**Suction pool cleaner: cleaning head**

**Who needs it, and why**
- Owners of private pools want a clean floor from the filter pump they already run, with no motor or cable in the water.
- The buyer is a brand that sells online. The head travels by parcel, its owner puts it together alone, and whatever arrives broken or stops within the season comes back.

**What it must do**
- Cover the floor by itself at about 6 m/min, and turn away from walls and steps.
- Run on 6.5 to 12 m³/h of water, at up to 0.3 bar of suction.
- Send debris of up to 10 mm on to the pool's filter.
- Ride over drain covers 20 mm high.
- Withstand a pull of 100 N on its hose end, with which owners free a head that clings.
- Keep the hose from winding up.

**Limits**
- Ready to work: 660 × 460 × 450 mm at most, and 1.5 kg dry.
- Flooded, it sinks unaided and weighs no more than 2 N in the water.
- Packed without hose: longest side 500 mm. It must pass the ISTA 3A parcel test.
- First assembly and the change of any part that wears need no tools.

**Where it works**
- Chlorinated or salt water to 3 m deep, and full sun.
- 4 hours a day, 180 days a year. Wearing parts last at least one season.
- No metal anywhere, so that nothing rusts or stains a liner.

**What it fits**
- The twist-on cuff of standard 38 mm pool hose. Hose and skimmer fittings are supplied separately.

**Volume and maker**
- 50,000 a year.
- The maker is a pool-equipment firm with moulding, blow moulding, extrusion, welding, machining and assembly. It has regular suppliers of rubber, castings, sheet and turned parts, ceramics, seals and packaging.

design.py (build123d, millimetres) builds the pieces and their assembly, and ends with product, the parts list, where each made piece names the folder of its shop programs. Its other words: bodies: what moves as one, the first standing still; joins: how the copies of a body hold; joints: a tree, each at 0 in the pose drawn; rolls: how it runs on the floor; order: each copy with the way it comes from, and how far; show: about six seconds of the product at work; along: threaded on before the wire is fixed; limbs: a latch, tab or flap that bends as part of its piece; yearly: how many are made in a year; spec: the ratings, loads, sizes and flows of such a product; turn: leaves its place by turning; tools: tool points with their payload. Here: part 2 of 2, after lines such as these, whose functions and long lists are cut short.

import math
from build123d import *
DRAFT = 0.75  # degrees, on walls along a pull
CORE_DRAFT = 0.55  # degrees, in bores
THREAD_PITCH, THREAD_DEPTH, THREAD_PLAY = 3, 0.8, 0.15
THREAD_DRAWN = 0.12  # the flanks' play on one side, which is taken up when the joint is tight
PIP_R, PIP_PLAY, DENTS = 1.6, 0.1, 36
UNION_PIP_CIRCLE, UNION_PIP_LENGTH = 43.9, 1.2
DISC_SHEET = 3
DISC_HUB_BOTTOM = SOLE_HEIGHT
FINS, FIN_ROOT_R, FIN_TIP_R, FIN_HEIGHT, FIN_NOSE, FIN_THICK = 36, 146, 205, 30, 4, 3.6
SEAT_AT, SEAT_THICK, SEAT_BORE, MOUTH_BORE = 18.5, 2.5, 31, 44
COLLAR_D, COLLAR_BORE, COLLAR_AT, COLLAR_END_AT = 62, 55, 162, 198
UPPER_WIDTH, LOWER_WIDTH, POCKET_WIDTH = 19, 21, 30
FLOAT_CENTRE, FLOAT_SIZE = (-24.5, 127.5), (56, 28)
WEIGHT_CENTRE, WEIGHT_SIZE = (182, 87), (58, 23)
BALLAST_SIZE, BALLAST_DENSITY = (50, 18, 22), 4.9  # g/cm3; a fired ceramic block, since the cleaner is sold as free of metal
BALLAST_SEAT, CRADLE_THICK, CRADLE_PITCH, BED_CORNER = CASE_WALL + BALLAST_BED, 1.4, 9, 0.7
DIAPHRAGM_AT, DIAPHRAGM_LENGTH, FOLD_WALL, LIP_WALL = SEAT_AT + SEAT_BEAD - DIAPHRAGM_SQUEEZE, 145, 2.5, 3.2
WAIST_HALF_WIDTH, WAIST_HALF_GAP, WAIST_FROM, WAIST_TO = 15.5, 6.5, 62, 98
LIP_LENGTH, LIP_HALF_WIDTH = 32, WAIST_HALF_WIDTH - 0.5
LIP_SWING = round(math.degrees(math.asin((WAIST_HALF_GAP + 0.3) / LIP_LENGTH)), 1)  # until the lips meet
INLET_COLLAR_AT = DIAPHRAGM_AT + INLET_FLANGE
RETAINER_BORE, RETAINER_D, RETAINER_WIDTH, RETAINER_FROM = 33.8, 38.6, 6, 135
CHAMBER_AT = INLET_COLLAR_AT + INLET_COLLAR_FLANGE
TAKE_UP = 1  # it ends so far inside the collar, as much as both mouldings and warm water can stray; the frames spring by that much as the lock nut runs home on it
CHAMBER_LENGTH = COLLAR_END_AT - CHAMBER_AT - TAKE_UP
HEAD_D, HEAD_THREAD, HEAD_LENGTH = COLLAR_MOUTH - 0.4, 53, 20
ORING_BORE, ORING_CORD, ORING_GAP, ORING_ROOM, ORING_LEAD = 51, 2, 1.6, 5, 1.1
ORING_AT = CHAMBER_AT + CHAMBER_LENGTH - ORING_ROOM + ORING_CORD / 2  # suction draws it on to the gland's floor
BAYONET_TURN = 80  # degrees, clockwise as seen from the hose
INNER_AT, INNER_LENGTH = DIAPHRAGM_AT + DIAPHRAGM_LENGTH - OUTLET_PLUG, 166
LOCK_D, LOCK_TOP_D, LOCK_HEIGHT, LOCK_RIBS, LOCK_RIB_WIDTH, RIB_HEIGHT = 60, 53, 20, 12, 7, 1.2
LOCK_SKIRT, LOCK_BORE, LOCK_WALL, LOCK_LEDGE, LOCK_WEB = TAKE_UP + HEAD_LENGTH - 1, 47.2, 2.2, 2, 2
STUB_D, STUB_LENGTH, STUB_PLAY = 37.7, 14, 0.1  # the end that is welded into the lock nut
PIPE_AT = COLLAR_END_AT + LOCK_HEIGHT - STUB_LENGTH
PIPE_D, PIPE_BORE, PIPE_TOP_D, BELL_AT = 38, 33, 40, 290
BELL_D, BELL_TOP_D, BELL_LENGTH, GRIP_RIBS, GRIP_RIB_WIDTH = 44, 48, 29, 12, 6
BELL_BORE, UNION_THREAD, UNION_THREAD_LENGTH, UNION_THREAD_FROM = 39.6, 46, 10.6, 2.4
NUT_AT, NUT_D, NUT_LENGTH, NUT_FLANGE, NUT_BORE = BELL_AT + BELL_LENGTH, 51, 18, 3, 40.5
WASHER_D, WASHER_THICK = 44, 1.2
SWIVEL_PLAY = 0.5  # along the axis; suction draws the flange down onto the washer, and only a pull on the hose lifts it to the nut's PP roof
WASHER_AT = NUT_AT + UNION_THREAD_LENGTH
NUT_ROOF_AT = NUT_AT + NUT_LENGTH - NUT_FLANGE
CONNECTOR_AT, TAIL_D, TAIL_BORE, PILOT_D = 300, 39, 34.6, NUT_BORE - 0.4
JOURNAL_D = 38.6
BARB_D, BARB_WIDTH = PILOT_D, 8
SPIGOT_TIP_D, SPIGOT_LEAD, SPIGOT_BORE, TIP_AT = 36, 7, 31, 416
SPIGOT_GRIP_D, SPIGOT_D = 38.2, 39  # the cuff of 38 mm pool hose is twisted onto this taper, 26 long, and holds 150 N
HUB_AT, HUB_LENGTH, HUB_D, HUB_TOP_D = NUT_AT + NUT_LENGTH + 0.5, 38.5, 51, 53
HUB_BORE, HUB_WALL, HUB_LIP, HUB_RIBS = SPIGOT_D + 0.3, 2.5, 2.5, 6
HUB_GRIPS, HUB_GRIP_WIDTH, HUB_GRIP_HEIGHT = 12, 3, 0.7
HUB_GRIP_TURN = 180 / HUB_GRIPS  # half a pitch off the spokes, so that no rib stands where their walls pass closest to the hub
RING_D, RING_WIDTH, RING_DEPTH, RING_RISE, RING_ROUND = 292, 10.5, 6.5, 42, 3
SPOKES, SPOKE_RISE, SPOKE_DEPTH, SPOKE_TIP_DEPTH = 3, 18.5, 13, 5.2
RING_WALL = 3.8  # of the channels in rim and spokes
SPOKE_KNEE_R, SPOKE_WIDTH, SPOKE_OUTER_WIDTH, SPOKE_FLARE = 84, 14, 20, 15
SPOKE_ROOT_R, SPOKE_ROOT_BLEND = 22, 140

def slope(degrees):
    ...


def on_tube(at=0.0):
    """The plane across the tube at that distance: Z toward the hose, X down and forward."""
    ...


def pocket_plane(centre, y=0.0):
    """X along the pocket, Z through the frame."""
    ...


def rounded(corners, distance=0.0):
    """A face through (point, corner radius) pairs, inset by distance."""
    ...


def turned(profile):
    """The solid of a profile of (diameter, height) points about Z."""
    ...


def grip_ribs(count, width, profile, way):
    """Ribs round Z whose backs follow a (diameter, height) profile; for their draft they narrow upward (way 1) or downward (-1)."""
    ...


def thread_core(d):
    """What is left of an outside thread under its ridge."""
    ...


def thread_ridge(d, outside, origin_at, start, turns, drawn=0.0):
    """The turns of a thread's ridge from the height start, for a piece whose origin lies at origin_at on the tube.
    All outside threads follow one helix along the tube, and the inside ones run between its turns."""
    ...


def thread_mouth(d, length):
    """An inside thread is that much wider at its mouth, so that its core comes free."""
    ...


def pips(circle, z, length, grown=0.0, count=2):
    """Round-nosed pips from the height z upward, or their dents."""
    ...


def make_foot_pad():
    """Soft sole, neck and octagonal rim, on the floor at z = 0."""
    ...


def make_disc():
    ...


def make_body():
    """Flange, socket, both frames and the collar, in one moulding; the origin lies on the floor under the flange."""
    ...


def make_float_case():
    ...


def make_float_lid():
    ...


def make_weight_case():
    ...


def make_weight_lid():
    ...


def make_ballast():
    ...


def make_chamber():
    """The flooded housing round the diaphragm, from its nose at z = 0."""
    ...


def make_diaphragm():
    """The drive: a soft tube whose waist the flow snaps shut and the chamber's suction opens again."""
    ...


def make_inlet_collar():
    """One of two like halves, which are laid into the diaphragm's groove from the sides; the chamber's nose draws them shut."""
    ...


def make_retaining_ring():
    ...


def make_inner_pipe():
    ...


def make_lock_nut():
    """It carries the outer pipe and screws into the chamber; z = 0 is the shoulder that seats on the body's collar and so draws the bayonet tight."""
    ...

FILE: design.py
def make_outer_pipe():
    """Stub, tapered pipe, and the ribbed bell in which the connector's tail turns."""
    bell, shoulder = BELL_AT - PIPE_AT, NUT_AT - PIPE_AT
    end, floor = shoulder + UNION_THREAD_LENGTH, bell + 2.5
    lean = 2 * slope(CORE_DRAFT)
    crest, neck = BELL_TOP_D + 2 * RIB_HEIGHT, thread_core(UNION_THREAD)
    with BuildPart() as pipe:
        add(turned([(PIPE_BORE, 0), (STUB_D - 0.8, 0), (STUB_D, 0.4), (PIPE_D, STUB_LENGTH), (PIPE_TOP_D, bell), (BELL_D - 1, bell), (BELL_D, bell + 0.6), (BELL_TOP_D, shoulder - 2.5),
                    (crest, shoulder - 2), (crest, shoulder - 0.2), (crest - 0.4, shoulder), (neck, shoulder), (neck, end - 0.3), (neck - 0.6, end), (BELL_BORE + 1.4, end),
                    (BELL_BORE + lean * (end - CONNECTOR_AT + PIPE_AT) - 0.05, end - 0.5), (BELL_BORE - 0.2, floor), (PIPE_BORE + lean * floor, floor)]))
        add(grip_ribs(GRIP_RIBS, GRIP_RIB_WIDTH, [(BELL_D - 2, bell + 5), (BELL_D + 0.4, bell + 5), (BELL_D + 2.6, bell + 8), (crest - 0.1, shoulder - 1.5), (BELL_D, shoulder - 1.5)], -1))
        add(thread_ridge(UNION_THREAD, True, PIPE_AT, shoulder + UNION_THREAD_FROM + 0.5, 2))
        add(pips(UNION_PIP_CIRCLE, shoulder, UNION_PIP_LENGTH))
    return pipe.part


def make_thrust_washer():
    with BuildPart() as washer:
        with BuildSketch():
            Circle(WASHER_D / 2)
            Circle(NUT_BORE / 2, mode=Mode.SUBTRACT)
        extrude(amount=WASHER_THICK)
    return washer.part


def make_swivel_nut():
    roof = NUT_LENGTH - NUT_FLANGE
    crest = NUT_D + 2 * RIB_HEIGHT
    with BuildPart() as nut:
        add(turned([(UNION_THREAD + 0.6, 0), (NUT_D - 0.8, 0), (NUT_D - 0.4, 0.3), (NUT_D, roof), (crest - 0.05, roof + 0.5), (crest, NUT_LENGTH - 0.5), (crest - 1, NUT_LENGTH), (NUT_BORE + 0.6, NUT_LENGTH),
                    (NUT_BORE, NUT_LENGTH - 0.3), (NUT_BORE, roof + 0.3), (NUT_BORE + 0.6, roof), (UNION_THREAD, roof), (thread_mouth(UNION_THREAD, roof), 0.5)]))
        add(grip_ribs(GRIP_RIBS, GRIP_RIB_WIDTH, [(NUT_D - 2, 1), (NUT_D - 0.6, 1), (NUT_D + 1, 2), (crest - 0.2, roof + 1), (NUT_D - 2, roof + 1)], -1))
        add(pips(UNION_PIP_CIRCLE, 0, UNION_PIP_LENGTH + 0.3, PIP_PLAY, DENTS), mode=Mode.SUBTRACT)
        add(thread_ridge(UNION_THREAD, False, NUT_AT, UNION_THREAD_FROM, 2, THREAD_DRAWN))
    return nut.part


def make_hose_connector():
    """Tail, thrust flange with pilots for washer and nut, the deflector ring's journal with its two barbs, and the hose spigot."""
    flange_from = WASHER_AT + WASHER_THICK - CONNECTOR_AT
    flange_to = NUT_ROOF_AT - SWIVEL_PLAY - CONNECTOR_AT
    journal, barb, tip = HUB_AT - CONNECTOR_AT, HUB_AT + HUB_LENGTH - 0.25 - CONNECTOR_AT, TIP_AT - CONNECTOR_AT
    with BuildPart() as connector:
        add(turned([(TAIL_BORE + 1, 0), (TAIL_D - 1.4, 0), (TAIL_D, 0.7), (TAIL_D, flange_from - WASHER_THICK), (PILOT_D, flange_from - 0.6), (PILOT_D, flange_from),
                    (WASHER_D, flange_from + 0.04), (WASHER_D, flange_to - 0.04), (PILOT_D, flange_to), (PILOT_D, journal - 1), (JOURNAL_D, journal - 0.3),
                    (JOURNAL_D, barb + 7), (SPIGOT_D, barb + 7.3), (SPIGOT_GRIP_D, tip - SPIGOT_LEAD), (SPIGOT_TIP_D, tip - 1), (SPIGOT_TIP_D - 1.6, tip), (SPIGOT_BORE, tip),
                    (TAIL_BORE - 2 * barb * slope(CORE_DRAFT), barb), (TAIL_BORE, 0.5)]))
        # Hub and journal spring oval as the ring passes the barbs, which are ramped both ways
        barbs = turned([(JOURNAL_D - 1, barb - 0.5), (BARB_D, barb + 0.7), (BARB_D, barb + 1.5), (JOURNAL_D - 1, barb + 6.5)])
        add(barbs & Box(BARB_WIDTH, WASHER_D, 2 * tip, mode=Mode.PRIVATE))
    return connector.part


def dish(lift_at_hub=0.0, lift_at_rim=0.0):
    """The spokes' line from the hub to the rim, as (radius, height) points, lifted off their underside."""
    rim = RING_D / 2 - RING_WIDTH + 1.5
    line = [(HUB_D / 2 - 1, SPOKE_RISE), (SPOKE_KNEE_R - 22, SPOKE_RISE + 1), (SPOKE_KNEE_R + 12, SPOKE_RISE + 9), (rim, RING_RISE + 1)]
    return [(r, z + lift_at_hub + (lift_at_rim - lift_at_hub) * r / rim) for r, z in line]


def dished(lower, upper):
    """The ring of material between two such lines."""
    with BuildPart() as solid:
        with BuildSketch(Plane.XZ):
            with BuildLine():
                Spline(lower)
                Spline(upper)
                Line(lower[0], upper[0])
                Line(lower[-1], upper[-1])
            make_face()
        revolve(axis=Axis.Z)
    return solid.part


def spoke_star(inward=0.0):
    """The three spokes in plan: broad at the hub, narrow before the knee and shouldered past it."""
    arm = [((SPOKE_KNEE_R - 2, SPOKE_WIDTH / 2), 10 + inward), ((SPOKE_KNEE_R + 8, SPOKE_OUTER_WIDTH / 2), 10 - inward), ((RING_D / 2 + 10, SPOKE_WIDTH / 2), 0)]
    corners = [((x, -y), r) for (x, y), r in arm] + arm[::-1] + [(Vector(SPOKE_ROOT_R, 0).rotate(Axis.Z, 180 / SPOKES), SPOKE_ROOT_BLEND + inward)]
    return rounded([(Vector(p).rotate(Axis.Z, k * 360 / SPOKES), r) for k in range(SPOKES) for p, r in corners], inward)


def make_deflector_ring():
    """It rolls along steps and walls and turns the head away. It bears 120 N across the tube; along the tube it springs aside, by 20 at 50 N on a spoke and by 40 at 27 N between two."""
    outer, inner = RING_D / 2, RING_D / 2 - RING_WIDTH
    rim_top, lean = RING_RISE + RING_DEPTH, RING_DEPTH * slope(DRAFT)
    hub_bore, lip = HUB_D - 2 * HUB_WALL, HUB_LENGTH - HUB_LIP
    with BuildPart() as ring:
        # Three dished spokes, which flare into the rim and are channels seen from the hose
        add(dished(dish(), dish(SPOKE_DEPTH, SPOKE_TIP_DEPTH)))
        with BuildSketch(Plane.XY.offset(rim_top + 1)) as windows:
            Circle(inner + 1)
            add(spoke_star(), mode=Mode.SUBTRACT)
            fillet([v for v in windows.vertices() if math.hypot(v.X, v.Y) > inner], SPOKE_FLARE)
        extrude(amount=SPOKE_RISE - rim_top - 3, taper=DRAFT, mode=Mode.SUBTRACT)
        with BuildSketch(Plane.XY.offset(rim_top + 1)):
            add(spoke_star(RING_WALL - 0.4))
            Circle(inner - 3, mode=Mode.INTERSECT)
        channel = extrude(amount=SPOKE_RISE - rim_top - 1, taper=DRAFT, mode=Mode.PRIVATE)
        add(channel & dished(dish(RING_WALL, RING_WALL), dish(2 * SPOKE_DEPTH, 2 * SPOKE_DEPTH)), mode=Mode.SUBTRACT)
        # Rim: a round-backed channel
        with BuildSketch(Plane.XZ):
            add(rounded([((inner, RING_RISE), RING_ROUND), ((outer, RING_RISE), RING_ROUND), ((outer - lean, rim_top), 1.5), ((inner + lean, rim_top), 0.6)]))
        revolve(axis=Axis.Z)
        with BuildSketch(Plane.XZ):
            add(rounded([((inner + RING_WALL + lean, RING_RISE + RING_WALL), 1.2), ((outer - RING_WALL - lean, RING_RISE + RING_WALL), 1.2), ((outer - RING_WALL, rim_top), 0), ((inner + RING_WALL, rim_top), 0)]))
        revolve(axis=Axis.Z, mode=Mode.SUBTRACT)
        # Hub: it has low grip ribs outside, and runs on six ribs and on the lip that snaps over the connector's barbs
        add(turned([(0, 0), (HUB_D - 1, 0), (HUB_D, 0.5), (HUB_TOP_D, SPOKE_RISE + 1), (HUB_TOP_D - 0.5, HUB_LENGTH - 0.8), (HUB_TOP_D - 2, HUB_LENGTH), (0, HUB_LENGTH)]))
        grip = 2 * HUB_GRIP_HEIGHT
        add(grip_ribs(HUB_GRIPS, HUB_GRIP_WIDTH, [(HUB_D - 2, 1), (HUB_D - 0.2, 1), (HUB_D + grip, 2), (HUB_TOP_D + grip, SPOKE_RISE + 2), (HUB_D - 2, SPOKE_RISE + 2)], -1).rotate(Axis.Z, HUB_GRIP_TURN))
        add(grip_ribs(HUB_GRIPS, HUB_GRIP_WIDTH, [(HUB_D - 2, SPOKE_RISE + 2), (HUB_TOP_D + grip, SPOKE_RISE + 2), (HUB_TOP_D + grip - 0.5, HUB_LENGTH - 2), (HUB_TOP_D - 1, HUB_LENGTH - 1), (HUB_D - 2, HUB_LENGTH - 1)], 1).rotate(Axis.Z, HUB_GRIP_TURN))
        add(turned([(0, 0), (hub_bore + 1, 0), (hub_bore + 1 - 2 * lip * slope(DRAFT), lip), (HUB_BORE + 1.6, lip), (HUB_BORE, lip + 1.5), (HUB_BORE, HUB_LENGTH), (0, HUB_LENGTH)]), mode=Mode.SUBTRACT)
        with BuildSketch(Plane.XY.offset(lip + 1)):
            with PolarLocations(hub_bore / 2, HUB_RIBS):
                Rectangle(hub_bore - HUB_BORE + 2, 2.2)
        ribs = extrude(amount=-lip - 1, taper=CORE_DRAFT, mode=Mode.PRIVATE)
        add(ribs & turned([(HUB_BORE + 2.4, 0), (hub_bore + 2, 0), (hub_bore + 2, lip + 1), (HUB_BORE + 0.1, lip + 1), (HUB_BORE + 0.8, 1)]))
    return ring.part


def case_place(centre):
    return pocket_plane(centre, -POCKET_WIDTH / 2).location


def lid_place(centre):
    return pocket_plane(centre, POCKET_WIDTH / 2).location * Rot(180, 0, 0)


if __name__ == "__main__":
    with BuildPart() as o_ring:
        Torus((ORING_BORE + ORING_CORD) / 2, ORING_CORD / 2)
    inlet_collar = make_inlet_collar()
    assembly = Compound(children=[
        Location() * make_body(),  # Body-1
        Location() * make_foot_pad(),  # Foot pad-1
        Location() * make_disc(),  # Disc-1
        case_place(FLOAT_CENTRE) * make_float_case(),  # Float case-1
        lid_place(FLOAT_CENTRE) * make_float_lid(),  # Float lid-1
        case_place(WEIGHT_CENTRE) * make_weight_case(),  # Weight case-1
        case_place(WEIGHT_CENTRE) * Pos(0, 0, BALLAST_SEAT) * make_ballast(),  # Ballast-1
        lid_place(WEIGHT_CENTRE) * make_weight_lid(),  # Weight lid-1
        on_tube(DIAPHRAGM_AT) * make_diaphragm(),  # Diaphragm-1
        on_tube(INLET_COLLAR_AT) * inlet_collar,  # Inlet collar-1
        on_tube(INLET_COLLAR_AT) * Rot(0, 0, 180) * inlet_collar,  # Inlet collar-2
        on_tube(DIAPHRAGM_AT + RETAINER_FROM) * make_retaining_ring(),  # Retaining ring-1
        on_tube(INNER_AT) * make_inner_pipe(),  # Inner pipe-1
        on_tube(CHAMBER_AT) * make_chamber(),  # Chamber-1
        on_tube(ORING_AT) * o_ring.part,  # O-ring-1
        on_tube(COLLAR_END_AT) * make_lock_nut(),  # Lock nut-1
        on_tube(PIPE_AT) * make_outer_pipe(),  # Outer pipe-1
        on_tube(WASHER_AT) * make_thrust_washer(),  # Thrust washer-1
        on_tube(CONNECTOR_AT) * make_hose_connector(),  # Hose connector-1
        on_tube(NUT_AT) * make_swivel_nut(),  # Swivel nut-1
        on_tube(HUB_AT) * make_deflector_ring(),  # Deflector ring-1
    ])

PULSES, STEP = 24, 25  # four pulses a second, each of which kicks the head a step on: 6 m a minute
BLUE, WHITE = "#14306e plastic", "#f4f4f2 plastic"
TUBE = list(Plane(on_tube()).z_dir)
DOWN_TUBE = [-v for v in TUBE]
ACROSS_TUBE = list(Plane(on_tube()).x_dir)


def at_tube(at):
    return list(on_tube(at).position)


def made(name, material, finish, **words):
    return {name: {"folder": name.lower().replace(" ", "_"), "material": material, "finish": finish, **words}}


def thread(male, d, start, end):
    return [{"male": male, "d": d, "pitch": THREAD_PITCH, "from": [0, 0, start], "to": [0, 0, end]}]


def screwed(copy, thread_length, travel):
    """A step of the order: the copy comes down the tube and is screwed home."""
    return {"put": [copy], "path": [[v * length for v in TUBE] for length in (thread_length, travel)], "lead": THREAD_PITCH, "at": at_tube(0)}


def lip(name, side):
    """One flat wall of the diaphragm's waist, from fold to fold, which the flow draws in until it meets the other."""
    root = side * (WAIST_HALF_GAP + LIP_WALL / 2)
    faces = sorted((side * 2, side * (WAIST_HALF_GAP + LIP_WALL + 1)))
    return {"name": name, "of": "Diaphragm-1", "box": [[faces[0], -LIP_HALF_WIDTH, WAIST_FROM], [faces[1], LIP_HALF_WIDTH, WAIST_FROM + LIP_LENGTH]],
            "at": list((on_tube(DIAPHRAGM_AT) * Pos(root, 0, WAIST_FROM)).position), "axis": [0, -side, 0], "range": [0, LIP_SWING]}


product = {
    "name": "Suction pool cleaner with diaphragm",
    "yearly": 50000,
    "pieces": {  # all pigmented, UV-stabilised and proof against pool chlorine; the TPU is a polyether grade of 80 Shore A, and the silicone has 50 Shore A
        **made("Body", "ASA", BLUE),
        **made("Foot pad", "TPU", WHITE),
        **made("Disc", "TPU", "#1f3f86 plastic"),
        **made("Float case", "ASA", WHITE),
        **made("Float lid", "ASA", WHITE),
        **made("Weight case", "ASA", WHITE),
        **made("Weight lid", "ASA", WHITE),
        "Ballast": {"bought": "unmagnetised ferrite ceramic block {} x {} x {}".format(*BALLAST_SIZE), "material": "ceramic", "finish": "dark grey plastic", "grams": round(make_ballast().volume * BALLAST_DENSITY / 1000)},
        **made("Diaphragm", "silicone", "#e6dfb8 plastic"),
        **made("Inlet collar", "PP", BLUE),
        **made("Retaining ring", "PP", WHITE),
        **made("Inner pipe", "PP", WHITE),
        **made("Chamber", "PP", WHITE, threads=thread(False, HEAD_THREAD, CHAMBER_LENGTH - ORING_ROOM, CHAMBER_LENGTH - HEAD_LENGTH)),
        "O-ring": {"bought": f"ORING {ORING_BORE}x{ORING_CORD}", "material": "rubber EPDM"},
        **made("Lock nut", "ASA", BLUE, threads=thread(True, HEAD_THREAD, -LOCK_SKIRT, -TAKE_UP - ORING_ROOM)),
        **made("Outer pipe", "ASA", WHITE, threads=thread(True, UNION_THREAD, WASHER_AT - PIPE_AT, NUT_AT - PIPE_AT)),
        **made("Thrust washer", "HDPE", WHITE),
        **made("Hose connector", "ASA", WHITE),
        **made("Swivel nut", "PP", WHITE, threads=thread(False, UNION_THREAD, 0, UNION_THREAD_LENGTH)),
        **made("Deflector ring", "PP", BLUE),
    },
    # Flooded, it sinks with 1.0 to 1.2 N, and its centre of buoyancy lies 8 above and 3 behind its centre of mass: bare, it lands on its disc, about 20 degrees nose down.
    # The hose lifts the spigot by about 0.3 N, which the kit's hose weight trims, and brings the rest of the weight within the tread.
    "bodies": {"head": ["Body-1"], "disc": ["Disc-1"], "swivel": ["Hose connector-1"], "ring": ["Deflector ring-1"]},
    "joins": [
        ["Foot pad-1", "Body-1", "snap"],  # the soft rim is stretched over the flange
        ["Float lid-1", "Float case-1", "weld"],  # this and the next two are ultrasonic, and are drawn on their ridges, which melt down
        ["Weight lid-1", "Weight case-1", "weld"],
        ["Outer pipe-1", "Lock nut-1", "weld"],
        ["Ballast-1", "Weight case-1", "glue"],  # bedded in elastic two-part polyurethane, which sets in the shut case
        ["Float case-1", "Body-1", "snap"],
        ["Weight case-1", "Body-1", "snap"],
        ["Retaining ring-1", "Diaphragm-1", "snap"],  # over the outlet's soft lip
        ["Inner pipe-1", "Diaphragm-1", "snap"],  # its bead, past the retaining ring
        ["Chamber-1", "Body-1", "snap"],  # the bayonet's detent, against turning back; the lugs carry the pull
        ["Lock nut-1", "Chamber-1", "snap"],  # this and the next are the ratchets, against unscrewing; the listed threads carry the pull
        ["Swivel nut-1", "Outer pipe-1", "snap"],
        ["Deflector ring-1", "Hose connector-1", "snap"],  # over the two barbs, behind which it turns freely
    ],
    "joints": [
        {"name": "disc", "type": "hinge", "on": "head", "moves": "disc", "at": [0, 0, DISC_HUB_BOTTOM + DISC_SHEET / 2], "axis": [0, 0, 1]},
        {"name": "swivel", "type": "hinge", "on": "head", "moves": "swivel", "at": at_tube(WASHER_AT), "axis": TUBE},
        {"name": "ring", "type": "hinge", "on": "swivel", "moves": "ring", "at": at_tube(HUB_AT + HUB_LENGTH / 2), "axis": TUBE},
    ],
    "rolls": {"along": [1, 0, 0], "wheels": []},  # it has no wheels, and slides on sole and disc toward the hose by a random path
    # No cables: the only supply is the pump's flow of 6.5 to 12 m3/h. Each wall of the 355 mm2 waist gives 0.6 a kPa, so that it snaps shut near 4.4 m3/h, at 3.4 m/s; the silicone's hardness trims that.
    "limbs": [lip("upper lip", -1), lip("lower lip", 1)],
    "order": [
        {"put": ["Body-1"]},
        {"group": "float", "steps": [{"put": ["Float case-1"]}, {"put": ["Float lid-1"], "from": [0, 1, 0], "travel": 10}]},
        {"put": ["@float"], "from": [0, 1, 0], "travel": 45},
        {"group": "weight", "steps": [{"put": ["Weight case-1"]}, {"put": ["Ballast-1"], "from": [0, 1, 0], "travel": 30}, {"put": ["Weight lid-1"], "from": [0, 1, 0], "travel": 10}]},
        {"put": ["@weight"], "from": [0, 1, 0], "travel": 45},
        {"group": "cartridge", "steps": [
            {"put": ["Diaphragm-1"]},
            {"put": ["Inlet collar-1"], "from": ACROSS_TUBE, "travel": 25},
            {"put": ["Inlet collar-2"], "from": [-v for v in ACROSS_TUBE], "travel": 25},
            {"put": ["Retaining ring-1"], "from": TUBE, "travel": 15},
            {"put": ["Inner pipe-1"], "from": TUBE, "travel": 20},
            {"put": ["Chamber-1"], "from": TUBE, "travel": 300}]},
        {"put": ["@cartridge"], "turn": {"at": at_tube(0), "axis": TUBE, "angle": BAYONET_TURN}, "from": TUBE, "travel": 200},
        {"group": "lock", "steps": [{"put": ["Lock nut-1"]}, {"put": ["Outer pipe-1"], "from": TUBE, "travel": 20}, {"put": ["O-ring-1"], "from": DOWN_TUBE, "travel": 25}]},
        screwed("@lock", HEAD_LENGTH, 130),
        {"put": ["Thrust washer-1"], "from": TUBE, "travel": 10},
        {"put": ["Hose connector-1"], "from": TUBE, "travel": 40},
        screwed("Swivel nut-1", UNION_THREAD_LENGTH + 1, 90),
        {"put": ["Foot pad-1"], "from": [0, 0, -1], "travel": 20},
        {"put": ["Disc-1"], "from": [0, 0, -1], "travel": 40},
        {"put": ["Deflector ring-1"], "from": TUBE, "travel": 85},
    ],
    "spec": {
        "size": [600, 2 * FIN_TIP_R, 400],
        "grams": 1200,
        # The 0.3 bar is suction. Two thirds of the flow sweep the floor and enter the throat by the sole's 1190 mm2 of slots, and a third by the relief windows.
        # The swivel has no seal, so that the chamber floods, and a little water enters there and by the bayonet's grooves
        "flows": [{"of": "water", "bar": 0.3, "in": at_tube(SEAT_AT - SEAT_THICK - 5), "out": at_tube(TIP_AT - 3), "open": {"upper lip": 0, "lower lip": 0}, "shut": {"upper lip": LIP_SWING, "lower lip": LIP_SWING}, "bore": 10}],
        "loads": [{"on": "Hose connector-1", "newtons": 100, "way": TUBE, "at": at_tube(TIP_AT)}],  # the pull on the hose that frees the disc from the floor
    },
    "tools": [{"on": "Foot pad-1", "at": [0, 0, 0], "payload_kg": 0}],  # the mouth; the dirt goes on to the pool's filter
    "show": [move for pulse in range(1, PULSES + 1) for move in (
        {"move": {"upper lip": LIP_SWING, "lower lip": LIP_SWING, "roll": STEP * pulse, "disc": 8 * pulse, "swivel": -10 * pulse, "ring": 25 * pulse}, "seconds": 0.15, "steady": True},
        {"move": {"upper lip": 0, "lower lip": 0}, "seconds": 0.1, "steady": True})],
}
